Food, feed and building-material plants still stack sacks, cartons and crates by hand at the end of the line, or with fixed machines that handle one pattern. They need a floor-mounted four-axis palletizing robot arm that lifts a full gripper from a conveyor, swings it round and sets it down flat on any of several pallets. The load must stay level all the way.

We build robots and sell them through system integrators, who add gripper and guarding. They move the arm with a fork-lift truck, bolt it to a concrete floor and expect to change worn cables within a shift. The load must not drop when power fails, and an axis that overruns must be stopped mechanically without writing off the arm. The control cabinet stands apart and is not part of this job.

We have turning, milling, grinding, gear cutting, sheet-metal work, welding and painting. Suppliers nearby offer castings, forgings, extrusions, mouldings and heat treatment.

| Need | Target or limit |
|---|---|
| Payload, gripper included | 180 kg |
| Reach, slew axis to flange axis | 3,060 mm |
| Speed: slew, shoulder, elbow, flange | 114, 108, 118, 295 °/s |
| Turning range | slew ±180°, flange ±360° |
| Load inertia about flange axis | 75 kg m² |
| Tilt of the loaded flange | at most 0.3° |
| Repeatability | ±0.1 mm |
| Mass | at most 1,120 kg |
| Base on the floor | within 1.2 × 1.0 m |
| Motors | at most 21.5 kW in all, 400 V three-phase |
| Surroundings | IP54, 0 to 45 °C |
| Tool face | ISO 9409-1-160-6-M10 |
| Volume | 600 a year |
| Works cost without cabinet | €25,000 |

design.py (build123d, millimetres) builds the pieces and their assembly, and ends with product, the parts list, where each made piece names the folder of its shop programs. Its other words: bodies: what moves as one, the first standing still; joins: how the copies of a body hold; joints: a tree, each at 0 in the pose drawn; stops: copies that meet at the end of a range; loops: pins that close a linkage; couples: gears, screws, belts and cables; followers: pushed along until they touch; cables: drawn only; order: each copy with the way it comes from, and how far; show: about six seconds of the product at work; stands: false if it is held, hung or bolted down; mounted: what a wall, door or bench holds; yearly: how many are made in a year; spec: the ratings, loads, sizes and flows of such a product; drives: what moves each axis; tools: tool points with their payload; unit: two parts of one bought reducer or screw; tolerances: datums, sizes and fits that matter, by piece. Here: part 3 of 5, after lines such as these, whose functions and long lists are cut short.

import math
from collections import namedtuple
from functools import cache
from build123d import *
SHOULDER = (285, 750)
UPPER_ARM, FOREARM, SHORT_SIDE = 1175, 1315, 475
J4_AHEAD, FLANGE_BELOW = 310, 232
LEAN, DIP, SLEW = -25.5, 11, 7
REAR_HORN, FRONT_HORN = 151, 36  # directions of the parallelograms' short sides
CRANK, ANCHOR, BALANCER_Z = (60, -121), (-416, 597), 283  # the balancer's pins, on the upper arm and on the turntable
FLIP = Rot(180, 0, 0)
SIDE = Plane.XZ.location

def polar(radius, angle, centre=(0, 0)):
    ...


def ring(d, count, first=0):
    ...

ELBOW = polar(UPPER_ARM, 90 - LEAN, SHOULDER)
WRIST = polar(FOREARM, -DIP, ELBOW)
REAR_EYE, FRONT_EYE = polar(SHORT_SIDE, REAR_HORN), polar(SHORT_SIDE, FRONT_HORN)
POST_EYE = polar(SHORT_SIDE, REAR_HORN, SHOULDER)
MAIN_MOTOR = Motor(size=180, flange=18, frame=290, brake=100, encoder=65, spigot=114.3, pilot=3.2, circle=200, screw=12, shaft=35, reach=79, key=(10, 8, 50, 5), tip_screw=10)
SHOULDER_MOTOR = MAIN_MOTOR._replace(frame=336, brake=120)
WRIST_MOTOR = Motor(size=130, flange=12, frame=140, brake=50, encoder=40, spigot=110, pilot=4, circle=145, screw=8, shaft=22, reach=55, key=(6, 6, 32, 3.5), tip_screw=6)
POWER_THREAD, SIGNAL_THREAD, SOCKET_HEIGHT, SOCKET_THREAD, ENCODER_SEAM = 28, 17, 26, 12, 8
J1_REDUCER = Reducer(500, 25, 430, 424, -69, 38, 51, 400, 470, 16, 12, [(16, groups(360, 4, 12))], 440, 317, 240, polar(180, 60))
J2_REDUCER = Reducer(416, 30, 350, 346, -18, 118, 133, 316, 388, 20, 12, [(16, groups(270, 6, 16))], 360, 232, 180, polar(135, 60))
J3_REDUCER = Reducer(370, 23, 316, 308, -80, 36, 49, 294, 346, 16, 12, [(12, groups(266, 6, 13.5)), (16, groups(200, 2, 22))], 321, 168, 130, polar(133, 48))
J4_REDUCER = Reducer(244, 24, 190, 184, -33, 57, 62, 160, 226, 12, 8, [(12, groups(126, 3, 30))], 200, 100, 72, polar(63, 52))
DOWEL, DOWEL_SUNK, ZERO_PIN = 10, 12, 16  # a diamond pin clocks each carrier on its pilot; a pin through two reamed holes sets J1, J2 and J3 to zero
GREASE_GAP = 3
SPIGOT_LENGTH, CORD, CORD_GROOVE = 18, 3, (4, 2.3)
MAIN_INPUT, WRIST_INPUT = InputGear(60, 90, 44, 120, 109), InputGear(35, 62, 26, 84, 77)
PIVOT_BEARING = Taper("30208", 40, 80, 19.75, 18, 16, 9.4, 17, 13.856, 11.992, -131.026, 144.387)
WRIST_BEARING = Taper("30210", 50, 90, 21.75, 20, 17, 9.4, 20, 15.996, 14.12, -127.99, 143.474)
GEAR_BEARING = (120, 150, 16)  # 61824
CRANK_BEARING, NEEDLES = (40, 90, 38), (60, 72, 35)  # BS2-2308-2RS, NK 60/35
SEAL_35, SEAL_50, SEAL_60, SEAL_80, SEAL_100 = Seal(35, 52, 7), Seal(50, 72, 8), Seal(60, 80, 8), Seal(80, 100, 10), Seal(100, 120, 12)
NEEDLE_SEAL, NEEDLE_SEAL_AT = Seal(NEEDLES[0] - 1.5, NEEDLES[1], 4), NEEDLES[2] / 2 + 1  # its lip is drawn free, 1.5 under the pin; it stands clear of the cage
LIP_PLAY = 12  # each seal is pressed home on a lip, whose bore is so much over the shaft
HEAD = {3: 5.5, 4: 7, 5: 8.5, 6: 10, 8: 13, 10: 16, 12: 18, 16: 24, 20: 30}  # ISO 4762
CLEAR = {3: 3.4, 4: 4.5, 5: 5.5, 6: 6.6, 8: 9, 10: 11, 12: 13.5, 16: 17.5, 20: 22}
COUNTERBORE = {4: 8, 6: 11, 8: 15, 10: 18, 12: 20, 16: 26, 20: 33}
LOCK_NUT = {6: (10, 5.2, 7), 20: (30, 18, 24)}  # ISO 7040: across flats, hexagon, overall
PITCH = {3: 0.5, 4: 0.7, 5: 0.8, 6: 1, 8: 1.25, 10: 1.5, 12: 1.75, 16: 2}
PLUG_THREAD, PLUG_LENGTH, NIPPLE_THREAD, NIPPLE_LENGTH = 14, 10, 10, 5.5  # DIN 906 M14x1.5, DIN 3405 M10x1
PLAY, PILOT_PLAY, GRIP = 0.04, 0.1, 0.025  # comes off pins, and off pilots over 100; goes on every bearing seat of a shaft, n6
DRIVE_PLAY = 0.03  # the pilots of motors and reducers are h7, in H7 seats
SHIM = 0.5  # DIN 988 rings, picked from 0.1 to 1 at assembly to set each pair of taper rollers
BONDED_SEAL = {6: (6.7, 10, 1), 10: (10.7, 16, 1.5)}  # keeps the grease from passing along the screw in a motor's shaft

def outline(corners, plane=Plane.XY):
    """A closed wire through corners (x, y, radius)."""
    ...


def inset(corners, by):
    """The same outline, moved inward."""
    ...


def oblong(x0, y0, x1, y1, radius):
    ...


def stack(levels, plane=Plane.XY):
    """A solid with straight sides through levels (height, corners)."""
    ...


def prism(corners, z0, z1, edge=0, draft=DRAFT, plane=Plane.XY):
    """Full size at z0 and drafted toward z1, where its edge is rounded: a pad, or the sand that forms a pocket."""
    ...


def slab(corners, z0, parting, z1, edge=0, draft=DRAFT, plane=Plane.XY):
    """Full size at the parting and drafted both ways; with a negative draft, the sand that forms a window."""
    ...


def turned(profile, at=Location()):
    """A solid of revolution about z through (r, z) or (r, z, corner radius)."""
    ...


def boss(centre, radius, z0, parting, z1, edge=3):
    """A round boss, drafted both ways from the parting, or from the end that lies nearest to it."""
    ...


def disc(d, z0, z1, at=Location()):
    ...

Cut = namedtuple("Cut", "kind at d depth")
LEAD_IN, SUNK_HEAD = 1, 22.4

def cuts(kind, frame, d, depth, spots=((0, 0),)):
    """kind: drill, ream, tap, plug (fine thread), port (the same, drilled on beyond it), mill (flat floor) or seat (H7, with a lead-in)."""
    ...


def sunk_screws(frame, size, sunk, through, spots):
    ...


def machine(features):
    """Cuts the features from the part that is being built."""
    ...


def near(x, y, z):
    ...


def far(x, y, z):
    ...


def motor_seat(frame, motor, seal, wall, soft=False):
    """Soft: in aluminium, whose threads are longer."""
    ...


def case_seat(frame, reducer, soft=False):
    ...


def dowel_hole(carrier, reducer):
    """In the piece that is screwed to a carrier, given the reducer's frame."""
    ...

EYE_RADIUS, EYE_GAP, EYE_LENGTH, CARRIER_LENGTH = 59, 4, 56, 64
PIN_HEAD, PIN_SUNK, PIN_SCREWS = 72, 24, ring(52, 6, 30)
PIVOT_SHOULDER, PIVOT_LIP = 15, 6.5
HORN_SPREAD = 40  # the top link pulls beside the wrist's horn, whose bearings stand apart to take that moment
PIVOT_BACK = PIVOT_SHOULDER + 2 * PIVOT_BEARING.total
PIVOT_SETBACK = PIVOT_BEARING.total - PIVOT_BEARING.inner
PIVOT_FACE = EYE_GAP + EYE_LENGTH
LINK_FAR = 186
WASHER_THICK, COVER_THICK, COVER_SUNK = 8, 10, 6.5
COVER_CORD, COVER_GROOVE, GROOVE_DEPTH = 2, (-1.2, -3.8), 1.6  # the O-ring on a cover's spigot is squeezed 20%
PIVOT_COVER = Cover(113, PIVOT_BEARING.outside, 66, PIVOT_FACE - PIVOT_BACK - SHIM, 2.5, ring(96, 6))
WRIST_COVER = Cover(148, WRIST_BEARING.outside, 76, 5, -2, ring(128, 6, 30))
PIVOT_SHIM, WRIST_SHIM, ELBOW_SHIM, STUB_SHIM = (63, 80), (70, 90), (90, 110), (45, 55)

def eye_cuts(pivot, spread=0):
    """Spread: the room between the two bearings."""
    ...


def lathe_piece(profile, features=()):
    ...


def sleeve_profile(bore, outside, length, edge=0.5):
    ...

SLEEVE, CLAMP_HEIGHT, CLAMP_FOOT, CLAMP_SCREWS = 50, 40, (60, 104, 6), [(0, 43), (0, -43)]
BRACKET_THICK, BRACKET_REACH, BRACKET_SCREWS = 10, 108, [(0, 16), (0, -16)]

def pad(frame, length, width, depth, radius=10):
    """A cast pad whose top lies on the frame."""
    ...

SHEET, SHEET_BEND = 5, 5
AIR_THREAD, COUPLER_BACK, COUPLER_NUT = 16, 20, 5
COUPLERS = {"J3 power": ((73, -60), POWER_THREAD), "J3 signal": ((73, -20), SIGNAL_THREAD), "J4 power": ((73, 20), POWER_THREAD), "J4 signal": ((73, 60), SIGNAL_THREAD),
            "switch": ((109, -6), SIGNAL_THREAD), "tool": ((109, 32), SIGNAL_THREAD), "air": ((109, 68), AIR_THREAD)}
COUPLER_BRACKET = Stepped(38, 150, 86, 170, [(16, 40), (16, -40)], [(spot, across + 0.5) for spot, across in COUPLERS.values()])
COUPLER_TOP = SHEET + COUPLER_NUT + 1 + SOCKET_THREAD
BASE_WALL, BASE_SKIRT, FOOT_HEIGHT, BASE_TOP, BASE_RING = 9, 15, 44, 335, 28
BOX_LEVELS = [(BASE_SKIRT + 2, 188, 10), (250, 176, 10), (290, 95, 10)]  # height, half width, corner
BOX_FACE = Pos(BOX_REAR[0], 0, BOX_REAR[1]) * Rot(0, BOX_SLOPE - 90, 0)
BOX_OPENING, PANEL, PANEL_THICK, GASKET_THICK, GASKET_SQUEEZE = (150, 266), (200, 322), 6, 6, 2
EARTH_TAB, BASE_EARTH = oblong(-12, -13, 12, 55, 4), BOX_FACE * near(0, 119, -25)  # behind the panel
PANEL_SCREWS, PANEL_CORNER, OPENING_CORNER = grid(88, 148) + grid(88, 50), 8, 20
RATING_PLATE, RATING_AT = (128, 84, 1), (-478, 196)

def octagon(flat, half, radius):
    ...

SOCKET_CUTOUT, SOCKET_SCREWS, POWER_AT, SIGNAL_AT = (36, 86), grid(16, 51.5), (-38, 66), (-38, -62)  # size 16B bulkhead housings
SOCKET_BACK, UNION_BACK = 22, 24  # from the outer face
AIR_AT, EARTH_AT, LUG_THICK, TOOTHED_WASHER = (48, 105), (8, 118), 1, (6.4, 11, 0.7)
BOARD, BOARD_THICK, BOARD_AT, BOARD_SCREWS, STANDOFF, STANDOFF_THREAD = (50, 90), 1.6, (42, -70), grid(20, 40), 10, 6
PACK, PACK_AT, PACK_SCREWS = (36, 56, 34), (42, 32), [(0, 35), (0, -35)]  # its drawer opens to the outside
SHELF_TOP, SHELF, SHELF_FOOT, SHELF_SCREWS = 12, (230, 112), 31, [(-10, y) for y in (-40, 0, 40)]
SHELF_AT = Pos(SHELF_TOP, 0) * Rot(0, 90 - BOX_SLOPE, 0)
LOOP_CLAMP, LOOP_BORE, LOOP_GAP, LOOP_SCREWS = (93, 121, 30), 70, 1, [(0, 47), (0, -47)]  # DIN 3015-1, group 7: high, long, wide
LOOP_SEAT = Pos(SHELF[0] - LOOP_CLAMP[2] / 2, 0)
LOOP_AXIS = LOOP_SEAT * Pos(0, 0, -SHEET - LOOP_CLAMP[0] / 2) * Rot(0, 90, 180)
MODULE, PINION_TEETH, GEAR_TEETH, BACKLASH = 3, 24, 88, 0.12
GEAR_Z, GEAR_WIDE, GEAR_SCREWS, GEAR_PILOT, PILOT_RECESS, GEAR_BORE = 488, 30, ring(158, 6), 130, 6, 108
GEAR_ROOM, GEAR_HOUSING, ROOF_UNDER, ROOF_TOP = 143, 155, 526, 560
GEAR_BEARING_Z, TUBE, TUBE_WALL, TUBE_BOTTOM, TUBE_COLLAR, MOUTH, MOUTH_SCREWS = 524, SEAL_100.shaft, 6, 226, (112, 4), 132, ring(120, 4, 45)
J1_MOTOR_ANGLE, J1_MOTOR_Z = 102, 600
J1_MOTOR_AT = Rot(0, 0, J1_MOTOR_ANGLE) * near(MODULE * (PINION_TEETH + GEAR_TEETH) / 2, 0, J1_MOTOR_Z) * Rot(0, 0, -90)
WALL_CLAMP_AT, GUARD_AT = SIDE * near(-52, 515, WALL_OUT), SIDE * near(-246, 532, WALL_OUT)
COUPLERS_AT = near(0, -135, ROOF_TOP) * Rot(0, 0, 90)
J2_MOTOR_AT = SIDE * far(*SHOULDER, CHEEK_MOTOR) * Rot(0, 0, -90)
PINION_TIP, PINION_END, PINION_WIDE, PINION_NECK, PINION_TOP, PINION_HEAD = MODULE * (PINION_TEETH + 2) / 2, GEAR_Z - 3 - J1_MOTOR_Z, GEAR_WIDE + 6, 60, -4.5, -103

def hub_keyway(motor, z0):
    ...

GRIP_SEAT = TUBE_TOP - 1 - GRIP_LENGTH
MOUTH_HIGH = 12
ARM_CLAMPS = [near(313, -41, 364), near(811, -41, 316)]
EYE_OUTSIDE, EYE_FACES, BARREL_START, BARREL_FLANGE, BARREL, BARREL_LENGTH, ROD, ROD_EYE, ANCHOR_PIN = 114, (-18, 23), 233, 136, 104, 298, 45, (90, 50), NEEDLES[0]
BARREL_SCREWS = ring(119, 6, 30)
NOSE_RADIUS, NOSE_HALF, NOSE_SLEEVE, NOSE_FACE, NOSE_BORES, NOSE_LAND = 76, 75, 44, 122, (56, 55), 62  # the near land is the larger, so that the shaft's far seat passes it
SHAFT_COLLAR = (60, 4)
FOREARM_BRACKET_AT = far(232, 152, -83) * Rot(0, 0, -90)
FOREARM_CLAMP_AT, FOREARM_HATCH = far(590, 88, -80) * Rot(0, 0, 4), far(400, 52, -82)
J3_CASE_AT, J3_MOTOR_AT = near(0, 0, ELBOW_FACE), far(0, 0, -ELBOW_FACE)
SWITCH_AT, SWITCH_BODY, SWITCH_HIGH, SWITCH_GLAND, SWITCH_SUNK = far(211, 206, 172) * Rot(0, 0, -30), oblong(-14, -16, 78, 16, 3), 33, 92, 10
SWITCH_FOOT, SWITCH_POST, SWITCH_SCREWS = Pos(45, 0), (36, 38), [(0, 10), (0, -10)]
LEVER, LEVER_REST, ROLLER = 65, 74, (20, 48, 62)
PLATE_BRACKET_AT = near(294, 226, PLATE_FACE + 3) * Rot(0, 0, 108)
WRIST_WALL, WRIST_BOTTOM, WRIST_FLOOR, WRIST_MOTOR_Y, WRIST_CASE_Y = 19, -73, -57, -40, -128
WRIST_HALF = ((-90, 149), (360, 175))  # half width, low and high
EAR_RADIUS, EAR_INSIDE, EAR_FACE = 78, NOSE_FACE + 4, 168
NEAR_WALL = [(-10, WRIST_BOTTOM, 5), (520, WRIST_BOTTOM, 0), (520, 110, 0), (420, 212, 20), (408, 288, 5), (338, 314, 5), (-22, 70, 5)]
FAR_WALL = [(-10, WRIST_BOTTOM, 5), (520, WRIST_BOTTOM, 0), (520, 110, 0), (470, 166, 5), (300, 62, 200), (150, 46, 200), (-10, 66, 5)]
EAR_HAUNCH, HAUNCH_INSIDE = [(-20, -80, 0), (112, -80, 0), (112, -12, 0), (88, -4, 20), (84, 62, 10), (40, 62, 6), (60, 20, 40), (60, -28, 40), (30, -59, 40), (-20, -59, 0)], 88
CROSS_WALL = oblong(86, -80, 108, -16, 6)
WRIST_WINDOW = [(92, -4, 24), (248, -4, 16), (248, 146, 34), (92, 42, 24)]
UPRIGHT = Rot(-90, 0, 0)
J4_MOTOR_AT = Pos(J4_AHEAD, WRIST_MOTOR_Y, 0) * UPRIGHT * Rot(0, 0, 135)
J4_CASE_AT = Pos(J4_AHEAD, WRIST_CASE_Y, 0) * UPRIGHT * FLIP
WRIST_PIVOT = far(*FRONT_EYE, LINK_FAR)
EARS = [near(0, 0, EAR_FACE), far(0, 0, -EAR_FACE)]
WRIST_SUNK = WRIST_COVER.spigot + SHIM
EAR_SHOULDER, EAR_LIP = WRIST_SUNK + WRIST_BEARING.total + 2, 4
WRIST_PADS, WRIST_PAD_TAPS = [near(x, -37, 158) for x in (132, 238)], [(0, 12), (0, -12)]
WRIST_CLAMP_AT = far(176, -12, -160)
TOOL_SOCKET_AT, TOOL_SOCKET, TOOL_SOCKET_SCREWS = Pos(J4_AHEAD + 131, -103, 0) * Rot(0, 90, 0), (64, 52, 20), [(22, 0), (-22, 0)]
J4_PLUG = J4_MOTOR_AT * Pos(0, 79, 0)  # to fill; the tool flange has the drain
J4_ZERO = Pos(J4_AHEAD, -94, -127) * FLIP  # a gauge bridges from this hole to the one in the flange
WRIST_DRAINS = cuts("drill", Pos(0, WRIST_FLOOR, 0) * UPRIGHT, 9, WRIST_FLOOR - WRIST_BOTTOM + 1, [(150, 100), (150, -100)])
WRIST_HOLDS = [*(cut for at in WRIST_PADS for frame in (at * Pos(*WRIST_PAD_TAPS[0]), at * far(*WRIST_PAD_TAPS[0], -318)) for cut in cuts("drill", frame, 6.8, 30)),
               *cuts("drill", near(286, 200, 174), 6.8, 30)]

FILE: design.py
WRIST_CUTS = [*(cut for ear in EARS for cut in (Cut("seat", ear, WRIST_BEARING.outside, EAR_SHOULDER), Cut("seat", ear * Pos(0, 0, -EAR_SHOULDER), SEAL_60.outside, EAR_FACE - EAR_INSIDE - EAR_LIP - EAR_SHOULDER),
                                                 Cut("mill", ear * Pos(0, 0, EAR_INSIDE + EAR_LIP - EAR_FACE), SEAL_60.shaft + LIP_PLAY + 2, EAR_LIP), *cuts("tap", ear, 6, 14, WRIST_COVER.screws))),
              *eye_cuts(WRIST_PIVOT, HORN_SPREAD), *case_seat(J4_CASE_AT, J4_REDUCER, True), *motor_seat(J4_MOTOR_AT, WRIST_MOTOR, SEAL_35, 30, True), Cut("port", J4_PLUG, PLUG_THREAD, 30), Cut("ream", J4_ZERO, 6, 12),
              *(cut for at in WRIST_PADS for cut in cuts("tap", at, 8, 18, WRIST_PAD_TAPS)), *cuts("tap", WRIST_CLAMP_AT, 8, 20, CLAMP_SCREWS), *cuts("tap", TOOL_SOCKET_AT, 5, 12, TOOL_SOCKET_SCREWS), *WRIST_DRAINS, *WRIST_HOLDS]


def wrist_shell(wall, bottom):
    (y0, h0), (y1, h1) = WRIST_HALF
    half = lambda y: h0 + (h1 - h0) * (y - y0) / (y1 - y0) - wall
    plan = lambda h: [(-120, -h, 0), (J4_AHEAD + h, -h, h - 2), (J4_AHEAD + h, h, h - 2), (-120, h, 0)]
    return stack([(y, plan(half(y))) for y in (bottom, y1)]).moved(UPRIGHT)


def wrist_room():
    return turned([(0, WRIST_CASE_Y + 4), (J4_REDUCER.spigot / 2 - 3, WRIST_CASE_Y + 4), (J4_REDUCER.spigot / 2 - 1, WRIST_CASE_Y + 26), (100, -90, 6), (100, WRIST_MOTOR_Y - 30, 6), (0, WRIST_MOTOR_Y - 30)], Pos(J4_AHEAD, 0, 0) * UPRIGHT)


@cache
def wrist_casting():
    with BuildPart() as inside:
        add(wrist_shell(WRIST_WALL, WRIST_FLOOR))
        add([*(prism(EAR_HAUNCH, way * 150, way * HAUNCH_INSIDE, draft=2) for way in (1, -1)), slab(CROSS_WALL, -100, 0, 100, draft=-1)], mode=Mode.SUBTRACT)
    with BuildPart() as wrist:
        add([prism(NEAR_WALL, 0, 200, draft=1), prism(FAR_WALL, 0, -200, draft=1)])
        add(wrist_shell(0, WRIST_HALF[0][0]), mode=Mode.INTERSECT)
        add(inside.part, mode=Mode.SUBTRACT)
        add(prism(oblong(-130, -HAUNCH_INSIDE - 1, NOSE_RADIUS + 7, HAUNCH_INSIDE + 1, 14), -100, 100, draft=0, plane=Plane.XZ), mode=Mode.SUBTRACT)
        add(prism(WRIST_WINDOW, 190, 110, draft=3), mode=Mode.SUBTRACT)
        add([boss((0, 0), EAR_RADIUS, EAR_INSIDE, 0, EAR_FACE), boss((0, 0), EAR_RADIUS, -EAR_FACE, 0, -EAR_INSIDE)])
        add(boss(FRONT_EYE, EYE_RADIUS + 1, LINK_FAR - PIVOT_FACE - HORN_SPREAD, 145, LINK_FAR - EYE_GAP))
        add(turned([(0, WRIST_CASE_Y), (123, WRIST_CASE_Y, 2), (128, WRIST_BOTTOM - 4, 8), (140, WRIST_BOTTOM + 4), (108, WRIST_FLOOR - 2), (94, WRIST_MOTOR_Y, 3), (0, WRIST_MOTOR_Y)], Pos(J4_AHEAD, 0, 0) * UPRIGHT))
        add([pad(at, 30, 52, 10, 14) for at in WRIST_PADS] + [pad(WRIST_CLAMP_AT, CLAMP_FOOT[0] + 4, CLAMP_FOOT[1] + 2, 12), pad(TOOL_SOCKET_AT, 62, 44, 16, 6)])
        add(wrist_room(), mode=Mode.SUBTRACT)
    return wrist.part


def make_wrist_housing():
    with BuildPart() as wrist:
        add(wrist_casting())
        machine(WRIST_CUTS)
    return wrist.part


WRIST_INNER = EAR_FACE - WRIST_SUNK - WRIST_BEARING.total
# The shaft is cooled in liquid nitrogen and slid into the forearm up to its collar. It is 0.035 to 0.075 tight in each land: 18 MPa at least, 7 at 60 C
SHRINK = 0.07
SHAFT_HALF, SHAFT_JOURNAL, SHAFT_SHOULDER, SHAFT_STEP, COLLAR_SEAT = EAR_FACE - 4, WRIST_BEARING.bore + GRIP, NOSE_FACE - 0.7, NOSE_FACE - NOSE_LAND - 4, NOSE_FACE - SHAFT_COLLAR[1]
NEAR_SEAT, FAR_SEAT = (bore + SHRINK for bore in NOSE_BORES)
SHAFT_END = [(SHAFT_JOURNAL / 2, SHAFT_SHOULDER), (SHAFT_JOURNAL / 2, SHAFT_HALF - 1.5), (SHAFT_JOURNAL / 2 - 1.5, SHAFT_HALF), (0, SHAFT_HALF)]
WRIST_SHAFT_PROFILE = [*((r, -z) for r, z in reversed(SHAFT_END)), (FAR_SEAT / 2 - 1, -SHAFT_SHOULDER), (FAR_SEAT / 2, 2 - SHAFT_SHOULDER), (FAR_SEAT / 2, SHAFT_STEP - 2), (NEAR_SEAT / 2, SHAFT_STEP),
                       (NEAR_SEAT / 2, COLLAR_SEAT), (SHAFT_COLLAR[0] / 2, COLLAR_SEAT), (SHAFT_COLLAR[0] / 2, SHAFT_SHOULDER), *SHAFT_END]
SPACER_BORE, SPACER_COLLAR = WRIST_BEARING.bore + 0.1, (72, 3)
WRIST_SPACER_PROFILE = sleeve_profile(SPACER_BORE, *SPACER_COLLAR)[:-1] + [(SEAL_60.shaft / 2, SPACER_COLLAR[1])] + sleeve_profile(SPACER_BORE, SEAL_60.shaft, WRIST_INNER - NOSE_FACE, 1)[3:]


def make_wrist_shaft():
    return lathe_piece(WRIST_SHAFT_PROFILE)


def make_wrist_spacer():  # the seal runs on it
    return lathe_piece(WRIST_SPACER_PROFILE)


# Tool flange to ISO 9409-1-160-6-M10 (rim 200 h8, recess 100 H7, pin hole 10 H7)
FLANGE_FACE, FLANGE_BODY, FLANGE_RIM, FLANGE_PILOT, FLANGE_RECESS, FLANGE_CIRCLE = FLANGE_BELOW + WRIST_CASE_Y - J4_REDUCER.face, 190, 200, 4, (100, 12), 160
FLANGE_WELL = [(0, 18), (16, 18), (16, GREASE_GAP), ((J4_REDUCER.face_ring - 6) / 2, GREASE_GAP), ((J4_REDUCER.face_ring - 6) / 2, 0)]  # gathers the grease for the drain
FLANGE_PROFILE = [*FLANGE_WELL, (J4_REDUCER.carrier / 2, 0), (J4_REDUCER.carrier / 2, 0.5 - FLANGE_PILOT), (J4_REDUCER.carrier / 2 + 0.5, -FLANGE_PILOT), (FLANGE_BODY / 2 - 0.5, -FLANGE_PILOT),
                  (FLANGE_BODY / 2, 0.5 - FLANGE_PILOT), (FLANGE_BODY / 2, FLANGE_FACE - 10), (FLANGE_RIM / 2 - 0.5, FLANGE_FACE - 9), (FLANGE_RIM / 2, FLANGE_FACE - 8.5),
                  (FLANGE_RIM / 2, FLANGE_FACE - 1), (FLANGE_RIM / 2 - 1, FLANGE_FACE), (FLANGE_RECESS[0] / 2 + 1, FLANGE_FACE), (FLANGE_RECESS[0] / 2, FLANGE_FACE - 1),
                  (FLANGE_RECESS[0] / 2, FLANGE_FACE - FLANGE_RECESS[1]), (0, FLANGE_FACE - FLANGE_RECESS[1])]
FLANGE_SCREW_SEAT = 26
FLANGE_JACKS = cuts("tap", near(0, 0, FLANGE_FACE), 10, FLANGE_FACE, ring(126, 3, 69))  # to push it off its pilot
FLANGE_DRAIN, FLANGE_ZERO = (Rot(0, 0, a) * Pos(FLANGE_BODY / 2, 0, z) * Rot(0, 90, 0) for a, z in ((289, 11), (270, 22)))
FLANGE_SIDE_CUTS = [Cut("port", FLANGE_DRAIN, PLUG_THREAD, FLANGE_BODY / 2 - 12), Cut("ream", FLANGE_ZERO, 6, 10), dowel_hole(Pos(0, 0, -J4_REDUCER.face), J4_REDUCER)]
FLANGE_CUTS = [*sunk_screws(near(0, 0, FLANGE_FACE), 12, FLANGE_FACE - FLANGE_SCREW_SEAT, FLANGE_FACE, J4_REDUCER.taps[0][1]), *cuts("tap", near(0, 0, FLANGE_FACE), 10, 20, ring(FLANGE_CIRCLE, 6, 15)),
               *cuts("ream", near(*polar(FLANGE_CIRCLE / 2, 45), FLANGE_FACE), 10, 14)]


def make_tool_flange():
    return lathe_piece(FLANGE_PROFILE, FLANGE_CUTS + FLANGE_JACKS + FLANGE_SIDE_CUTS)


# ---------------------------------------------------------------- bought units, to their catalogue sizes
def socket_at(motor, which):
    """The frame of a motor's power or signal socket: +z out of its thread."""
    across, z = (motor.size / 2 - 4, motor.frame - 36) if which == "power" else (0.35 * motor.size, motor.frame + motor.brake + motor.encoder / 2)
    return Pos(across + SOCKET_HEIGHT, 0, z) * Rot(0, 90, 0)


def motor_section(across, cut_back):
    return octagon(across / 2, across / 2 - cut_back, 3)


def make_motor_stator(motor):
    with BuildPart() as frame:
        with BuildSketch():
            RectangleRounded(motor.size, motor.size, 0.1 * motor.size)
            with Locations(*ring(motor.circle, 4, 45)):
                Circle(CLEAR[motor.screw] / 2, mode=Mode.SUBTRACT)
        extrude(amount=motor.flange)
        add(prism(motor_section(motor.size - 8, 0.29 * motor.size), 1, motor.frame, draft=0))
        add([disc(motor.spigot - DRIVE_PLAY, -motor.pilot, 1), disc(POWER_THREAD, -SOCKET_HEIGHT, 0, socket_at(motor, "power")), pad(socket_at(motor, "power") * Pos(0, 0, -SOCKET_THREAD - 2), 44, 44, 14, 5)])
        add([disc(0.6 * motor.size, 34, motor.frame - 26), disc(motor.shaft + 5.1, -motor.pilot, motor.frame)], mode=Mode.SUBTRACT)
    return frame.part


def make_motor_rotor(motor):
    wide, _, long, sunk = motor.key
    r, journal, core, brake = motor.shaft / 2, motor.shaft / 2 + 2.5, 0.3 * motor.size - 0.8, motor.frame + motor.brake / 2
    with BuildPart() as rotor:
        add(turned([(0, -motor.reach), (r - 1.01, -motor.reach), (r - 0.01, 1 - motor.reach), (r - 0.01, -motor.pilot), (journal, -motor.pilot), (journal, 34.5), (core, 34.5), (core, motor.frame - 26.5), (journal, motor.frame - 26.5),
                    (journal, brake - 4), (core, brake - 4), (core, brake + 4), (6, brake + 4), (6, motor.frame + motor.brake + 14), (0, motor.frame + motor.brake + 14)]))
        with BuildSketch(Plane(key_at(motor))):
            SlotOverall(long, wide)
        extrude(amount=2 * sunk, mode=Mode.SUBTRACT)
        machine(rotor_tap(motor))
    return rotor.part


def rotor_tap(motor):
    return cuts("tap", far(0, 0, -motor.reach), motor.tip_screw, 2.6 * motor.tip_screw)


def key_at(motor):
    return Pos(motor.shaft / 2 - motor.key[3], 0, -motor.reach / 2 - 3) * Rot(0, 90, 0)


def make_motor_brake(motor):
    middle, shield, flute, tie_head = motor.frame + motor.brake / 2, motor.frame + 12, 0.12 * motor.size, 0.05 * motor.size
    with BuildPart() as brake:
        add(prism(motor_section(0.9 * motor.size, 0.2 * motor.size), motor.frame, motor.frame + motor.brake, 2, 3))
        with BuildSketch(Plane.XY.offset(shield)):  # a flute in each corner, for the tie screws
            with PolarLocations(0.47 * motor.size, 4, 45):
                Circle(flute / 2)
        extrude(amount=motor.brake, mode=Mode.SUBTRACT)
        with BuildSketch(Plane.XY.offset(shield)):
            with PolarLocations(0.45 * motor.size, 4, 45):
                Circle(tie_head / 2)
                RegularPolygon(tie_head / 3.5, 6, mode=Mode.SUBTRACT)
        extrude(amount=6)
        add([disc(0.6 * motor.size + 2, middle - 4.3, middle + 4.3), disc(motor.shaft + 7, motor.frame, middle), disc(14, middle, motor.frame + motor.brake)], mode=Mode.SUBTRACT)
    return brake.part


def make_motor_encoder(motor):
    foot = motor.frame + motor.brake
    with BuildPart() as encoder:
        add(prism(motor_section(0.7 * motor.size, 0.13 * motor.size), foot + ENCODER_SEAM, foot + motor.encoder, 2, 0))
        add(prism(inset(motor_section(0.7 * motor.size, 0.13 * motor.size), 2), foot, foot + ENCODER_SEAM, draft=0))
        add(disc(SIGNAL_THREAD, -SOCKET_HEIGHT - 1, 0, socket_at(motor, "signal")))
        add([turned([(24, foot), (0.3 * motor.size, foot), (0.3 * motor.size, foot + motor.encoder - 4), (0, foot + motor.encoder - 4), (0, foot + 24), (24, foot + 24)]), disc(12.4, foot, foot + 15)], mode=Mode.SUBTRACT)
        add(disc(0.62 * motor.size, foot, foot + 3) - disc(12.4, foot, foot + 3))
    return encoder.part


def make_plug(thread, size):
    r, long = size[0] / 2, size[1]
    return turned([(thread / 2, -SOCKET_THREAD), (r, -SOCKET_THREAD), (r, 6), (r - 2.5, 7), (r - 2.5, long - 26), (r - 5, long - 24), (r - 5, long - SOCKET_THREAD), (0, long - SOCKET_THREAD), (0, 0), (thread / 2, 0)])


def waist(reducer):
    """Where the pin ring stands in between the two main bearings."""
    third = (reducer.front - reducer.back) / 3
    return reducer.back + third, reducer.front - third


def cord_groove(d, z):
    return turned([(d / 2 - 0.5, z - CORD_GROOVE[1]), (d / 2 + CORD_GROOVE[0] - 0.5, z - CORD_GROOVE[1]), (d / 2 + CORD_GROOVE[0] - 0.5, z + CORD_GROOVE[1]), (d / 2 - 0.5, z + CORD_GROOVE[1])])


def make_reducer_case(reducer, guard=0):
    pilot, bore, (low, high) = (reducer.spigot - DRIVE_PLAY) / 2, reducer.carrier / 2 + 0.05, waist(reducer)
    nose = max(reducer.body / 2, reducer.circle / 2 - HEAD[reducer.screw] / 2 - 3 - 6 * (reducer.screw > 8))
    tail = [(reducer.body / 2, reducer.back), (reducer.body / 2, -SPIGOT_LENGTH)] if reducer.back < -SPIGOT_LENGTH else []
    with BuildPart() as case:
        add(turned([(bore, reducer.back), *tail, (pilot - 1, -SPIGOT_LENGTH), (pilot, 1 - SPIGOT_LENGTH), (pilot, 0), (reducer.flange / 2, 0), (reducer.flange / 2, reducer.thick), (nose, reducer.thick), (nose, reducer.front),
                    (bore, reducer.front), (bore, high), (bore - 10, high), (bore - 10, low), (bore, low)]))
        machine(cuts("drill", near(0, 0, reducer.thick), CLEAR[reducer.screw], reducer.thick, ring(reducer.circle, reducer.count)))
        if guard:  # three spokes over the input gear; grease and the anvil of a press reach the carrier between them
            with BuildSketch(Plane.XY.offset(reducer.back)):
                Circle(GUARD_HUB / 2)
                with PolarLocations(0, 3):
                    Rectangle(bore + 1, GUARD_SPOKE, align=(Align.MIN, Align.CENTER))
            extrude(amount=guard)
        add(cord_groove(reducer.case_ring, 0), mode=Mode.SUBTRACT)
    return case.part


def carrier_taps(reducer):
    return [cut for size, spots in reducer.taps for cut in cuts("tap", near(0, 0, reducer.face), size, 2 * size, spots)]


def make_reducer_carrier(reducer, bores):
    r, (low, high) = (reducer.carrier - DRIVE_PLAY) / 2, waist(reducer)
    with BuildPart() as carrier:
        add(turned([(0, reducer.back), (r, reducer.back), (r, low - 0.05), (r - 10.5, low - 0.05), (r - 10.5, high + 0.05), (r, high + 0.05), (r, reducer.face - 1), (r - 1, reducer.face), (0, reducer.face)]))
        add([disc(*bore) for bore in bores], mode=Mode.SUBTRACT)
        face = near(0, 0, reducer.face)
        machine([*carrier_taps(reducer), Cut("mill", face * Pos(*reducer.dowel), DOWEL - 0.02, DOWEL_SUNK), *cuts("drill", face, 0.07 * reducer.carrier, reducer.face - reducer.back, ring(reducer.cranks, 3, 60))])
        add(cord_groove(reducer.face_ring, reducer.face), mode=Mode.SUBTRACT)
    return carrier.part


SUN_TOP, SUN_BOTTOM, SUN = GEAR_Z - BASE_TOP, -30, 136
SUN_TAPS = cuts("tap", near(0, 0, SUN_TOP), 8, 18, GEAR_SCREWS)
J1_BORES = [(TUBE + 6, J1_REDUCER.back, 0), (SUN + 0.1, SUN_BOTTOM - 0.1, J1_REDUCER.face), (SUN + 12, SUN_BOTTOM - 0.1, SUN_BOTTOM + 20.1)]
J2_GUARD, GUARD_HUB, GUARD_SPOKE = 4, 80, 30
J2_BORES = [(MAIN_INPUT.sleeve + 6, 92, J2_REDUCER.face), (MAIN_INPUT.gear + 1, J2_REDUCER.back, 93), (J2_REDUCER.spigot, J2_REDUCER.back, J2_REDUCER.back + J2_GUARD + 1)]
J3_BORES = [(MAIN_INPUT.sleeve + 6, J3_REDUCER.back, -77), (MAIN_INPUT.gear + 1, -78, 20)]
J4_BORES = [(WRIST_INPUT.sleeve + 5, J4_REDUCER.back, -24), (WRIST_INPUT.gear + 1, -25, 30)]


def make_reducer_sun():
    with BuildPart() as sun:
        add(turned([(53, SUN_BOTTOM), (SUN / 2 + 5, SUN_BOTTOM), (SUN / 2 + 5, SUN_BOTTOM + 20), (SUN / 2, SUN_BOTTOM + 20), (SUN / 2, 54), (61, 54), (61, SUN_TOP - 30), (89, SUN_TOP - 22), (89, SUN_TOP),
                    ((GEAR_PILOT - PLAY) / 2, SUN_TOP), ((GEAR_PILOT - PLAY) / 2, SUN_TOP + 5), (53, SUN_TOP + 5)]))
        machine(SUN_TAPS)
    return sun.part


def make_input_gear(motor, gear):
    r, hole, head = motor.shaft / 2, CLEAR[motor.tip_screw] / 2, COUNTERBORE[motor.tip_screw] / 2
    with BuildPart() as pinion:
        add(turned([(r, PINION_TOP), (gear.sleeve / 2, PINION_TOP), (gear.sleeve / 2, 6 - gear.long), (gear.sleeve / 2 - 2, -gear.long), (gear.gear / 2, -gear.long), (gear.gear / 2, -gear.tip), (head, -gear.tip), (head, -gear.head),
                    (hole, -gear.head), (hole, -motor.reach), (r, -motor.reach)]))
        add(hub_keyway(motor, 4 - motor.reach), mode=Mode.SUBTRACT)
    return pinion.part


def make_key(motor):
    wide, high, long, _ = motor.key
    with BuildPart() as key:
        with BuildSketch():
            SlotOverall(long, wide)
        extrude(amount=high)
    return key.part


def make_taper_outer(b):
    slope = math.tan(math.radians(b.angle))
    return turned([(0.04 - b.apex * slope, 0), (b.outside / 2, 0, 1.5), (b.outside / 2, b.outer), (0.04 + (b.outer - b.apex) * slope, b.outer)])


def make_taper_inner(b):
    half = math.radians(b.angle - b.lean)
    slope, long = math.tan(math.radians(b.lean) - half), 0.68 * b.inner
    low, high, front = b.total - 0.87 * b.inner, b.total - 0.19 * b.inner, b.total - b.inner
    r_low, r_high = (low - b.apex) * slope + 0.05, (high - b.apex) * slope + 0.05
    with BuildPart() as cone:
        add(turned([(b.bore / 2, front, 1), (r_low + 0.12 * b.roller, front), (r_low + 0.12 * b.roller, low), (r_low, low), (r_high, high), (r_high + 0.35 * b.roller, high), (r_high + 0.35 * b.roller, b.total), (b.bore / 2, b.total, 1.5)]))
        with Locations(*[Rot(0, 0, 360 * k / b.count) * Pos(0, 0, b.apex) * Rot(0, b.lean, 0) * Pos(0, 0, b.middle) for k in range(b.count)]):
            Cone((b.middle - long / 2) * math.tan(half), (b.middle + long / 2) * math.tan(half), long)
    return cone.part


def make_gear_bearing(inner):
    bore, outside, wide = GEAR_BEARING
    split_r = (bore + outside) / 4
    if inner:
        return turned([(bore / 2, 0, 1), (split_r - 3, 0), (split_r - 3, 4), (split_r + 3.95, 4), (split_r + 3.95, wide - 4), (split_r - 3, wide - 4), (split_r - 3, wide), (bore / 2, wide, 1)])
    return turned([(outside / 2, 0, 1), (split_r + 2, 0), (split_r + 2, 3.95), (split_r + 4, 3.95), (split_r + 4, wide - 3.95), (split_r + 2, wide - 3.95), (split_r + 2, wide), (outside / 2, wide, 1)])


def make_crank_bearing(inner):
    bore, outside, wide = CRANK_BEARING
    with BuildPart() as bearing:
        if inner:
            Sphere(39)
            Cylinder(40, wide - 8, mode=Mode.INTERSECT)
            Cylinder(26, wide)
            Cylinder(bore / 2, wide, mode=Mode.SUBTRACT)
        else:
            Cylinder(outside / 2, wide)
            Sphere(39.04, mode=Mode.SUBTRACT)
    return bearing.part


def make_dowel(d, length):
    return turned([(0, 0), (0.4 * d, 0), (d / 2, d / 10), (d / 2, length - d / 10), (0.4 * d, length), (0, length)])


def make_diamond_pin(shank, top, play, press=0):
    """Its head bears along y, on two lands of 2, and leaves room along x for the scatter of its distance from the pilot or the round dowel."""
    r, head = (DOWEL + press) / 2, (DOWEL - play) / 2
    with BuildPart() as pin:
        add(turned([(0, 0), (r - 1, 0), (r, 1), (r, shank), (head, shank), (head, top - 2), (r - 1, top), (0, top)]))
        with BuildSketch(Plane.XY.offset(shank)):
            Rectangle(2 * DOWEL, 2 * DOWEL)
            Polygon((3.6, 0), (0, 6.7), (-3.6, 0), (0, -6.7), align=None, mode=Mode.SUBTRACT)
        extrude(amount=top - shank, mode=Mode.SUBTRACT)
    return pin.part


def make_lock_nut(size):
    across, flats, high = LOCK_NUT[size]
    with BuildPart() as nut:
        add([hexagon(across, 0, flats), turned([(0, flats), (0.47 * across, flats), (0.4 * across, high), (0, high)])])
        add(disc(size, 0, high), mode=Mode.SUBTRACT)
    return nut.part


def make_nipple():
    with BuildPart() as nipple:
        add([hexagon(11, 0, 3), disc(NIPPLE_THREAD, -NIPPLE_LENGTH, 0)])
        add(turned([(0, 1), (1, 1), (3.5, 3), (0, 3)]), mode=Mode.SUBTRACT)
    return nipple.part


def make_seal(seal):
    r, h, w = seal.shaft / 2, (seal.outside - seal.shaft) / 2, seal.wide
    shell = [(0.93, 0), (1, 0.1), (1, 0.9), (0.93, 1), (0.76, 1), (0.72, 0.95), (0.72, 0.28)]
    lip = [(0.3, 0.28), (0.25, 0.42), (0.3, 0.56), (0.4, 0.66), (0.36, 0.88), (0.3, 0.95), (0.23, 0.95), (0, 0.72), (0.205, 0.28), (0.22, 0)]
    return turned([(r + a * h, b * w) for a, b in shell] + [(r + a * w, b * w) for a, b in lip])


def make_o_ring(bore, cord=CORD):
    return Solid.make_torus((bore + cord) / 2, cord / 2)


def make_flat_ring(bore, outside, thick):
    return turned([(bore / 2, 0), (outside / 2, 0), (outside / 2, thick), (bore / 2, thick)])


def make_shim(bore, outside):
    return make_flat_ring(bore + 0.1, outside - 0.2, SHIM)


def hexagon(across, z0, z1):
    return prism([(*spot, 0) for spot in ring(across / math.cos(math.radians(30)), 6)], z0, z1, draft=0)


@cache
def cap_screw(size, length):
    r, head = size / 2, HEAD[size] / 2
    with BuildPart() as screw:
        add(turned([(0, -length), (r - 0.6, -length), (r, 0.6 - length), (r, 0), (head, 0), (head, 0.9 * size), (head - 0.1 * size, size), (0, size)]))
        add(hexagon(round(0.82 * size, 1), 0.45 * size, size), mode=Mode.SUBTRACT)
    return screw.part


def make_washer_screw():  # ISO 10642 M10x25
    with BuildPart() as screw:
        add(turned([(0, -25), (4, -25), (5, -24), (5, -6.2), (SUNK_HEAD / 2, 0), (0, 0)]))
        add(hexagon(6, -4.4, 0), mode=Mode.SUBTRACT)
    return screw.part


def make_grub(d, length):
    with BuildPart() as grub:
        add(turned([(0, -length), (d / 2 - 0.6, -length), (d / 2, 0.6 - length), (d / 2, 0), (0, 0)]))
        add(hexagon(d / 2, -4.5, 0), mode=Mode.SUBTRACT)
    return grub.part


BALANCER_NOSE, PISTON, BOOT_LAP, BOOT_WALL, GAUGE_AT = (76, 50), 78, 22, 2, Pos(BARREL / 2, 0, 120) * Rot(0, 90, 0)


def make_balancer_barrel():
    end, gland = BARREL_LENGTH + BALANCER_NOSE[1], BARREL_LENGTH - BOOT_LAP
    with BuildPart() as barrel:
        add(turned([(0, -5), (30 - PLAY / 2, -5), (30 - PLAY / 2, 0), (BARREL_FLANGE / 2, 0), (BARREL_FLANGE / 2, 16), (BARREL / 2, 16), (BARREL / 2, gland), (BARREL / 2 - BOOT_WALL, gland), (BARREL / 2 - BOOT_WALL, BARREL_LENGTH),
                    (BALANCER_NOSE[0] / 2, BARREL_LENGTH), (ROD / 2 + 8, end), (ROD / 2 + 0.05, end), (ROD / 2 + 0.05, BARREL_LENGTH - 40), (PISTON / 2, BARREL_LENGTH - 40), (PISTON / 2, 92), (12, 92), (12, 84), (PISTON / 2, 84),
                    (PISTON / 2, 20), (0, 20)]))
        add([disc(12, -2, 6, GAUGE_AT), disc(23, 4, 16, GAUGE_AT)])  # the pressure gauge
        machine(cuts("drill", near(0, 0, 16), CLEAR[8], 16, BARREL_SCREWS))
    return barrel.part


def make_balancer_boot():
    r, cuff, end = BARREL / 2, BARREL / 2 - BOOT_WALL - 0.2, BARREL_LENGTH + BALANCER_NOSE[1] + 8  # the cuff is stretched over the barrel
    return turned([(cuff, BARREL_LENGTH - BOOT_LAP), (r, BARREL_LENGTH - BOOT_LAP), (r, BARREL_LENGTH + 4, 3), (ROD / 2 + 11, end, 3), (ROD / 2 + 0.05, end), (ROD / 2 + 0.05, end - 3), (ROD / 2 + 10, end - 3), (cuff, BARREL_LENGTH + 3)])


def make_boot_clip():
    with BuildPart() as clip:
        Cylinder(BARREL / 2 + 0.7, 12)
        with Locations((BARREL / 2 + 4, 0)):
            Box(9, 24, 12)
        Cylinder(BARREL / 2, 12, mode=Mode.SUBTRACT)
    return clip.part


def make_balancer_rod():
    """Drawn about its eye, the piston toward -x."""
    piston = BARREL_START + 180 - BALANCER_LENGTH
    with BuildPart() as rod:
        Cylinder(ROD_EYE[0] / 2, ROD_EYE[1])
        add([disc(ROD, piston, 0, Rot(0, 90, 0)), disc(PISTON - 0.1, piston, piston + 46, Rot(0, 90, 0))])
        add([disc(NEEDLES[1] - GRIP, -NEEDLE_SEAL_AT - NEEDLE_SEAL.wide, ROD_EYE[1]), disc(ANCHOR_PIN + 4, -ROD_EYE[1], 0)], mode=Mode.SUBTRACT)
    return rod.part


def make_harness_clamp():
    with BuildPart() as clamp:
        with BuildSketch():
            RectangleRounded(*CLAMP_FOOT[:2], 6)
            with Locations(*CLAMP_SCREWS):
                Circle(CLEAR[8] / 2, mode=Mode.SUBTRACT)
        extrude(amount=CLAMP_FOOT[2])
        with BuildSketch(Plane.YZ):
            add(Face(outline([(-34, 1, 0), (34, 1, 0), (34, CLAMP_HEIGHT + 34, 30), (-34, CLAMP_HEIGHT + 34, 30)])))
            with Locations((0, CLAMP_HEIGHT)):
                Circle(SLEEVE / 2 + 1, mode=Mode.SUBTRACT)
        extrude(amount=30, both=True)
    return clamp.part


def make_loop_clamp_half():
    high, long, wide = LOOP_CLAMP
    with BuildPart() as half:
        with BuildSketch():
            add(Face(outline(oblong(LOOP_GAP / 2, -long / 2, high / 2, long / 2, 2))))
            Circle(LOOP_BORE / 2, mode=Mode.SUBTRACT)
        extrude(amount=wide / 2, both=True)
        machine(cuts("drill", Pos(high / 2, 0) * Rot(0, 90, 0), CLEAR[6], high / 2, LOOP_SCREWS))
    return half.part


def make_coupler(across):
    """Goes through its bracket from below."""
    with BuildPart() as socket:
        add([disc(across, -COUPLER_BACK, COUPLER_TOP), hexagon(across + 4, -4, 0)])
        add(disc(across - 5, COUPLER_TOP - 8, COUPLER_TOP), mode=Mode.SUBTRACT)
    return socket.part


def make_coupler_nut(across):
    return hexagon(across + 4, 0, COUPLER_NUT) - disc(across, 0, COUPLER_NUT)


def switch_shaft(play=0):
    return [disc(8 + play, 13 - play, SWITCH_HIGH + 4), disc(12 + play, 15 - play, 19 + play)]


def make_switch_body():
    with BuildPart() as body:
        add([prism(SWITCH_BODY, 0, SWITCH_HIGH, 2, 0), disc(20, 0, SWITCH_GLAND, Pos(0, 0, SWITCH_HIGH / 2) * Rot(0, 90, 0))])
        add(switch_shaft(0.06), mode=Mode.SUBTRACT)
        machine(sunk_screws(SWITCH_FOOT * near(0, 0, SWITCH_HIGH), 4, SWITCH_SUNK, SWITCH_HIGH, SWITCH_SCREWS))
    return body.part


def make_switch_lever():
    with BuildPart() as lever:
        with BuildSketch(Plane.XY.offset(SWITCH_HIGH + 3)):
            with Locations((LEVER / 2, 0)):
                SlotCenterToCenter(LEVER, 14)
        extrude(amount=5)
        add([*switch_shaft(), disc(6, SWITCH_HIGH + 4, ROLLER[2], Pos(LEVER, 0)), disc(*ROLLER, Pos(LEVER, 0))])
    return lever.part


def make_bulkhead():
    with BuildPart() as socket:
        with BuildSketch():
            RectangleRounded(44, 114, 4)
            with Locations(*SOCKET_SCREWS):
                Circle(CLEAR[4] / 2, mode=Mode.SUBTRACT)
        extrude(amount=5)
        add([prism(oblong(-21, -45, 21, 45, 4), 1, 26, draft=0), prism(oblong(-17, -42, 17, 42, 3), -SOCKET_BACK, 1, draft=0)])
        add(prism(oblong(-14, -38, -7.2, 38, 1), -64, -SOCKET_BACK, draft=0) - prism(oblong(-15, -32, -7, 32, 0), -50, -SOCKET_BACK, draft=0))  # the frame to which the cables are tied
        add(prism(oblong(-17, -41, 17, 41, 3), 12, 27, draft=0), mode=Mode.SUBTRACT)
    return socket.part


def make_air_union():
    with BuildPart() as union:
        add([hexagon(22, 0, 6), disc(AIR_THREAD, -UNION_BACK, 16)])
        add(disc(8, -UNION_BACK, 16), mode=Mode.SUBTRACT)
    return union.part


def make_union_nut():
    return hexagon(22, 0, 6) - disc(AIR_THREAD, 0, 6)


def make_earth_lug():
    with BuildPart() as lug:
        with BuildSketch():
            with Locations((8, 0)):
                SlotCenterToCenter(16, 12)
            Circle(CLEAR[6] / 2, mode=Mode.SUBTRACT)
        extrude(amount=LUG_THICK)
        add(disc(7, 12, 24, Pos(0, 0, 3.5) * Rot(0, 90, 0)))
    return lug.part


def make_standoff():
    up, down, across, undercut = (Align.CENTER, Align.CENTER, Align.MIN), (Align.CENTER, Align.CENTER, Align.MAX), 5.5, 1.5 * PITCH[3]
    with BuildPart() as standoff:
        Cylinder(0.59 * across, STANDOFF, align=up)
        chamfer(standoff.edges().filter_by(GeomType.CIRCLE), 0.08 * across)
        with BuildSketch():
            RegularPolygon(across / 2, 6, major_radius=False, rotation=30)
        extrude(amount=STANDOFF, mode=Mode.INTERSECT)
        with Locations((0, 0, STANDOFF)):
            Cylinder(1.5, STANDOFF_THREAD, align=down, mode=Mode.SUBTRACT)
        Cylinder(1.5 - 0.65 * PITCH[3], undercut, align=down)
        with Locations((0, 0, -undercut)):
            Cylinder(1.5, STANDOFF_THREAD - undercut, align=down)
        chamfer(standoff.edges().group_by(Axis.Z)[0], 0.6 * PITCH[3])
    return standoff.part


def make_battery_pack():
    with BuildPart() as pack:
        with BuildSketch():
            RectangleRounded(PACK[0] + 10, PACK[1] + 24, 5)
            with Locations(*PACK_SCREWS):
                Circle(CLEAR[3] / 2, mode=Mode.SUBTRACT)
        extrude(amount=2)
        with BuildSketch():
            RectangleRounded(*PACK[:2], 4)
        extrude(amount=-PACK[2])
        add([prism(oblong(-16, -27, 16, 27, 3), 2, 6, 1), prism(oblong(-3, -14, 3, 14, 2), 6, 12, draft=0)])  # the drawer's front and grip
    return pack.part


def make_tool_socket():
    with BuildPart() as socket:
        with BuildSketch():
            RectangleRounded(*TOOL_SOCKET[:2], 4)
        extrude(amount=TOOL_SOCKET[2])
        add([disc(14, 0, 10, Pos(x, -TOOL_SOCKET[1] / 2 + 1, TOOL_SOCKET[2] / 2) * Rot(90, 0, 0)) for x in (-14, 14)])
        machine(cuts("mill", near(0, 0, TOOL_SOCKET[2]), 10, 10, TOOL_SOCKET_SCREWS) + cuts("drill", near(0, 0, 10), CLEAR[5], 10, TOOL_SOCKET_SCREWS))
    return socket.part


# ---------------------------------------------------------------- where everything stands
def in_plane(point, angle=0):
    return SIDE * Pos(*point) * Rot(0, 0, angle)


BASE_AT = Rot(0, 0, SLEW)
ARM_AT, FOREARM_AT, PLATE_AT, WRIST_AT = in_plane(SHOULDER, 90 - LEAN), in_plane(ELBOW, -DIP), in_plane(ELBOW), in_plane(WRIST)
REAR_LINK_AT, TOP_LINK_AT = in_plane(POST_EYE, 90 - LEAN), in_plane(polar(SHORT_SIDE, FRONT_HORN, ELBOW), -DIP)
CRANK_PIN = (ARM_AT * Pos(*CRANK)).position
BALANCER_LENGTH = math.dist((CRANK_PIN.X, CRANK_PIN.Z), ANCHOR)
BALANCER_AT = in_plane((CRANK_PIN.X, CRANK_PIN.Z), math.degrees(math.atan2(ANCHOR[1] - CRANK_PIN.Z, ANCHOR[0] - CRANK_PIN.X))) * Pos(0, 0, BALANCER_Z)
HOOD_AT = in_plane(ANCHOR) * Pos(0, 0, BALANCER_Z)
PANEL_AT = BASE_AT * BOX_FACE * Pos(0, 0, GASKET_THICK - GASKET_SQUEEZE)

BASE_LUG_AT, PANEL_LUG_AT = BASE_AT * BASE_EARTH * Rot(0, 0, -90), PANEL_AT * far(*EARTH_AT, 0) * Rot(0, 0, 90)
LOOP_GRIP_AT = PANEL_AT * SHELF_AT * LOOP_AXIS
COUPLER_SEATS = {line: COUPLERS_AT * Pos(*spot, COUPLER_BRACKET.rise - SHEET) for line, (spot, _) in COUPLERS.items()}
GEAR_AT = Rot(0, 0, J1_MOTOR_ANGLE - 180 / GEAR_TEETH)
STUB_AT, CRANK_AT = ARM_AT * Pos(UPPER_ARM, 0), ARM_AT * Pos(*CRANK)
FLANGE_AT = WRIST_AT * J4_CASE_AT * Pos(0, 0, J4_REDUCER.face)
BOX_LEAN = math.atan2(BOX_LEVELS[0][1] - BOX_LEVELS[1][1], BOX_LEVELS[1][0] - BOX_LEVELS[0][0])
RATING_PLATE_AT = BASE_AT * Pos(RATING_AT[0], (RATING_AT[1] - BOX_LEVELS[0][0]) * math.tan(BOX_LEAN) - BOX_LEVELS[0][1], RATING_AT[1]) * Rot(90 - math.degrees(BOX_LEAN), 0, 0)
ON_BRACKET = Pos(BRACKET_REACH, 0, BRACKET_THICK)
CLAMPS = [("turntable", WALL_CLAMP_AT), *(("upper arm", ARM_AT * at) for at in ARM_CLAMPS), ("plate", PLATE_AT * PLATE_BRACKET_AT * ON_BRACKET), ("forearm", FOREARM_AT * FOREARM_BRACKET_AT * ON_BRACKET),
          ("forearm", FOREARM_AT * FOREARM_CLAMP_AT), ("wrist", WRIST_AT * WRIST_CLAMP_AT)]
MOTORS = {"J1": ("Main", MAIN_MOTOR, "turntable", J1_MOTOR_AT), "J2": ("Shoulder", SHOULDER_MOTOR, "turntable", J2_MOTOR_AT),
          "J3": ("Main", MAIN_MOTOR, "forearm", FOREARM_AT * J3_MOTOR_AT), "J4": ("Wrist", WRIST_MOTOR, "wrist", WRIST_AT * J4_MOTOR_AT)}
UP, DOWN, NEAR, FAR = [0, 0, 1], [0, 0, -1], [0, -1, 0], [0, 1, 0]

# ---------------------------------------------------------------- the order of assembly, which also books every copy
PLACES, BODIES, JOINS = {}, {"base": []}, []
PAST_HORN = [[0, 0, 20], [-30, 0, 50], [0, 0, 500]]  # the way to the couplers


def xyz(place):
    return [round(v, 4) for v in (place.position if isinstance(place, Location) else place)]


def way(frame, sign=1):
    return xyz(Plane(frame).z_dir * sign)


def book(body, piece, *places):
    first = len(PLACES.setdefault(piece, [])) + 1
    PLACES[piece] += places
    copies = [f"{piece}-{first + k}" for k in range(len(places))]
    BODIES.setdefault(body, []).extend(copies)
    return copies


def put(copies, direction=None, travel=0):
    return {"put": copies, "from": direction, "travel": travel} if direction else {"put": copies}


def fit(body, piece, place, travel=60, sign=1, join=None):
    """One copy that comes in along its own z."""
    copies = book(body, piece, place)
    if join:
        JOINS.append([copies[0], *join])
    return put(copies, way(place, sign), travel)


def screws(body, size, length, frame, spots=((0, 0),), rise=0, beyond=50, locked=None):
    short = 4 <= size <= 8 and length <= 20  # too short to keep their preload by stretch
    lock = ", thread lock" * (short if locked is None else locked)
    return put(book(body, f"Screw M{size}x{length}{lock}", *(frame * Pos(*spot, rise) for spot in spots)), way(frame), length + beyond)


def lock_nuts(body, size, frame, spots, travel):
    return put(book(body, f"Lock nut M{size}", *(frame * Pos(*spot) for spot in spots)), way(frame), travel)


def group(name, steps, direction, travel):
    return [{"group": name, "steps": steps}, put(["@" + name], direction, travel)]


def seal(body, size, place, housing, sign=1):
    return fit(body, f"Shaft seal {size.shaft}", place, 130, sign, (housing, "press"))


def taper(bearing, outer_body, inner_body, shaft, place, direction):
    cup, cone = book(outer_body, f"Bearing {bearing.name} cup", place), book(inner_body, f"Bearing {bearing.name} cone", place)
    JOINS.append([cone[0], shaft, "press"])
    return put(cup + cone, direction, 130)


def dowels(body, d, length, frame, spots, sunk, held_by, travel=70):
    """Driven in until they reach so deep under the frame."""
    copies = book(body, f"Dowel {d}x{length}", *(frame * Pos(*spot, -sunk) for spot in spots))
    JOINS.extend([copy, held_by, "press"] for copy in copies)
    return put(copies, way(frame), travel)


def carrier_dowel(axis, body, reducer, at):
    outward = Rot(0, 0, math.degrees(math.atan2(*reversed(reducer.dowel))))
    return fit(body, "Diamond pin", at * Pos(*reducer.dowel, reducer.face - DOWEL_SUNK) * outward, 70, join=(f"{axis} reducer carrier-1", "press"))


def clamp(body, at, length=16):
    return [fit(body, "Harness clamp", at, 20), screws(body, 8, length, at, CLAMP_SCREWS, CLAMP_FOOT[2])]


def shim(body, size, place):
    return fit(body, f"Shim {size[0]}", place, 100)


def cover(body, piece, shape, place):
    lid = book(body, piece, place)
    cord = fit(body, f"O-ring {shape.bore - 2 * COVER_CORD}", place * Pos(0, 0, sum(COVER_GROOVE) / 2), 30, -1)
    return [*group(lid[0], [put(lid), cord], way(place), 60), screws(body, 6, 16, place, shape.screws, COVER_THICK - COVER_SUNK)]


def earth_point(place):
    """A lug on bare metal, under a toothed washer and a screw of its own."""
    return [fit("base", "Earth lug", place, 20), fit("base", "Toothed washer", place * Pos(0, 0, LUG_THICK), 20), screws("base", 6, 8, place, rise=LUG_THICK + TOOTHED_WASHER[2], locked=False)]


def end_washer(body, piece, place):
    return [fit(body, piece, place), fit(body, "Washer screw, thread lock", place * Pos(0, 0, WASHER_THICK))]


def grease_plugs(body, places, travel=30):
    return [fit(body, "Grease plug", place, travel) for place in places]


def motor_steps(axis, shaft_seal, gear, tip, housing):
    size, motor, body, at = MOTORS[axis]
    rotor, head = f"{axis} rotor", at * far(0, 0, tip[1])
    unit = [*book(body, f"{size} motor stator", at), *book(rotor, f"{size} motor rotor", at), *book(body, f"{size} motor brake", at), *book(body, f"{size} motor encoder", at)]
    built = [put(unit), fit(rotor, f"Key {motor.key[0]}", at * key_at(motor), 20), fit(rotor, gear, at, 100, -1), fit(rotor, f"Bonded seal {motor.tip_screw}", head, 110),
             screws(rotor, motor.tip_screw, tip[0], head, rise=BONDED_SEAL[motor.tip_screw][2], locked=True)]
    return [seal(body, shaft_seal, at * far(0, 0, -6), housing, -1), *group(f"{axis} motor", built, way(at), 130), screws(body, motor.screw, {"J1": 35, "J2": 35, "J3": 45, "J4": 30}[axis], at, ring(motor.circle, 4, 45), motor.flange, motor.frame + motor.brake + motor.encoder),
            fit(body, "Power plug", at * socket_at(motor, "power"), 20), fit(body, "Signal plug", at * socket_at(motor, "signal"), 20)]


def reducer_unit(axis, case_body, case_at, carrier_body, carrier_at):
    return book(case_body, f"{axis} reducer case", case_at) + book(carrier_body, f"{axis} reducer carrier", carrier_at)


def case_screws(body, reducer, length, at):
    return screws(body, reducer.screw, length, at, ring(reducer.circle, reducer.count), reducer.thick)


def case_cord(body, reducer, at):
    return fit(body, f"O-ring {reducer.case_ring}", at * Pos(0, 0, CORD_GROOVE[1] / 2), 100, -1)


def face_cord(body, reducer, at):
    return fit(body, f"O-ring {reducer.face_ring}", at * Pos(0, 0, reducer.face - CORD_GROOVE[1] / 2), 120)


def eye_steps(body, housing, eye, pin_body, pin, spread=0):
    """Seal, two bearings face to face, pin and end washer. The pin is pressed through against a ram on the outer cone."""
    pin_step = fit(pin_body, "Horn pin" if spread else "Link pin", pin, 70 + spread, -1)
    inner, outer = (taper(PIVOT_BEARING, body, pin_body, pin_step["put"][0], eye * at, way(eye)) for at in (near(0, 0, PIVOT_SHOULDER), far(0, 0, PIVOT_BACK + spread)))
    spacer = [fit(pin_body, "Horn spacer", eye * Pos(0, 0, PIVOT_SHOULDER + PIVOT_BEARING.total), 100)] if spread else []
    return [seal(body, SEAL_50, eye * Pos(0, 0, PIVOT_LIP), housing), inner, *spacer, outer, pin_step, *end_washer(pin_body, "Pin washer", pin * Pos(0, 0, PIVOT_BACK + spread - PIVOT_SETBACK))]


def close_pivot(body, eye, pin_body, pin, carrier, spread=0):
    """A key in the washer's screw turns the pin to its six holes; then the shim and the cover go on."""
    return [screws(pin_body, 8, carrier - 19, pin * far(0, 0, 9 - carrier), PIN_SCREWS), shim(body, PIVOT_SHIM, eye * Pos(0, 0, PIVOT_BACK + spread)),
            *cover(body, "Pivot cover", PIVOT_COVER, eye * Pos(0, 0, PIVOT_FACE + spread))]


def loop_clamp_steps():
    seat = PANEL_AT * SHELF_AT * LOOP_SEAT
    upper, lower = book("base", "Loop clamp half", LOOP_GRIP_AT, LOOP_GRIP_AT * Rot(0, 0, 180))
    grip = book("base", "Loop grip", LOOP_GRIP_AT * Rot(0, 0, -SLEW))
    JOINS.extend([grip[0], half, "clamp"] for half in (upper, lower))
    return [put(book("base", "Loop shelf", PANEL_AT * SHELF_AT), way(PANEL_AT, -1), 20), screws("base", 6, 12, PANEL_AT * FLIP, SHELF_SCREWS, SHEET), put([upper], DOWN, 20), put(grip, DOWN, 50), put([lower], DOWN, 50),
            screws("base", 6, 110, seat, LOOP_SCREWS), lock_nuts("base", 6, seat * far(0, 0, -SHEET - LOOP_CLAMP[0]), LOOP_SCREWS, 20)]


def panel_steps():
    outside, inside = PANEL_AT * Pos(0, 0, PANEL_THICK), PANEL_AT * FLIP
    board, pack = PANEL_AT * far(*BOARD_AT, 0), outside * Pos(*PACK_AT)
    steps = [put(book("base", "Connector panel", PANEL_AT))]
    for piece, spot in (("Power socket", POWER_AT), ("Signal socket", SIGNAL_AT)):
        steps += [fit("base", piece, outside * Pos(*spot), 80), screws("base", 4, 10, outside * Pos(*spot), SOCKET_SCREWS, 5)]
    return [*steps, fit("base", "Air union", outside * Pos(*AIR_AT), 40), fit("base", "Air union nut", PANEL_AT * far(*AIR_AT, 0), 40), *earth_point(PANEL_LUG_AT),
            put(book("base", "Standoff", *(board * Pos(*spot) for spot in BOARD_SCREWS)), way(inside), 20),
            fit("base", "Battery board", board * Pos(0, 0, STANDOFF), 20), screws("base", 3, 6, board, BOARD_SCREWS, STANDOFF + BOARD_THICK), fit("base", "Battery pack", pack, 50), screws("base", 3, 6, pack, PACK_SCREWS, 2),
            *loop_clamp_steps()]


def base_harness_steps():
    """The base's harness is wired to the panel on the bench, and its free ends are drawn through the panel's opening and up the tube on a cord."""
    spacers = book("base", "Panel spacer", *(BASE_AT * BOX_FACE * Pos(*spot) for spot in PANEL_SCREWS))
    steps = [*earth_point(BASE_LUG_AT), fit("base", "Panel gasket", BASE_AT * BOX_FACE, 20), put(spacers, way(PANEL_AT), 20),
             *group("panel", panel_steps(), way(PANEL_AT), 300), screws("base", 6, 20, PANEL_AT, PANEL_SCREWS, PANEL_THICK),
             fit("turntable", "Cable grip", Pos(0, 0, GRIP_SEAT), 40, join=("Cable tube-1", "press")),
             {"put": book("turntable", "Tube mouth", Pos(0, 0, ROOF_TOP)), "path": [[0, 0, 200], [0, 500, 0]]}, screws("turntable", 5, 20, Pos(0, 0, ROOF_TOP), MOUTH_SCREWS, MOUTH_HIGH),
             {"put": book("turntable", "Coupler bracket", COUPLERS_AT), "path": PAST_HORN}, screws("turntable", 6, 12, COUPLERS_AT, COUPLER_BRACKET.screws, SHEET)]
    for line, seat in COUPLER_SEATS.items():
        kind = "Power" if "power" in line else "Signal"
        socket, place, sign = ("Air union", seat * FLIP, 1) if line == "air" else (f"{kind} coupler", seat, -1)
        steps += [fit("turntable", socket, place, 40, sign), fit("turntable", f"{socket} nut", seat * Pos(0, 0, SHEET), 30)]
    return steps
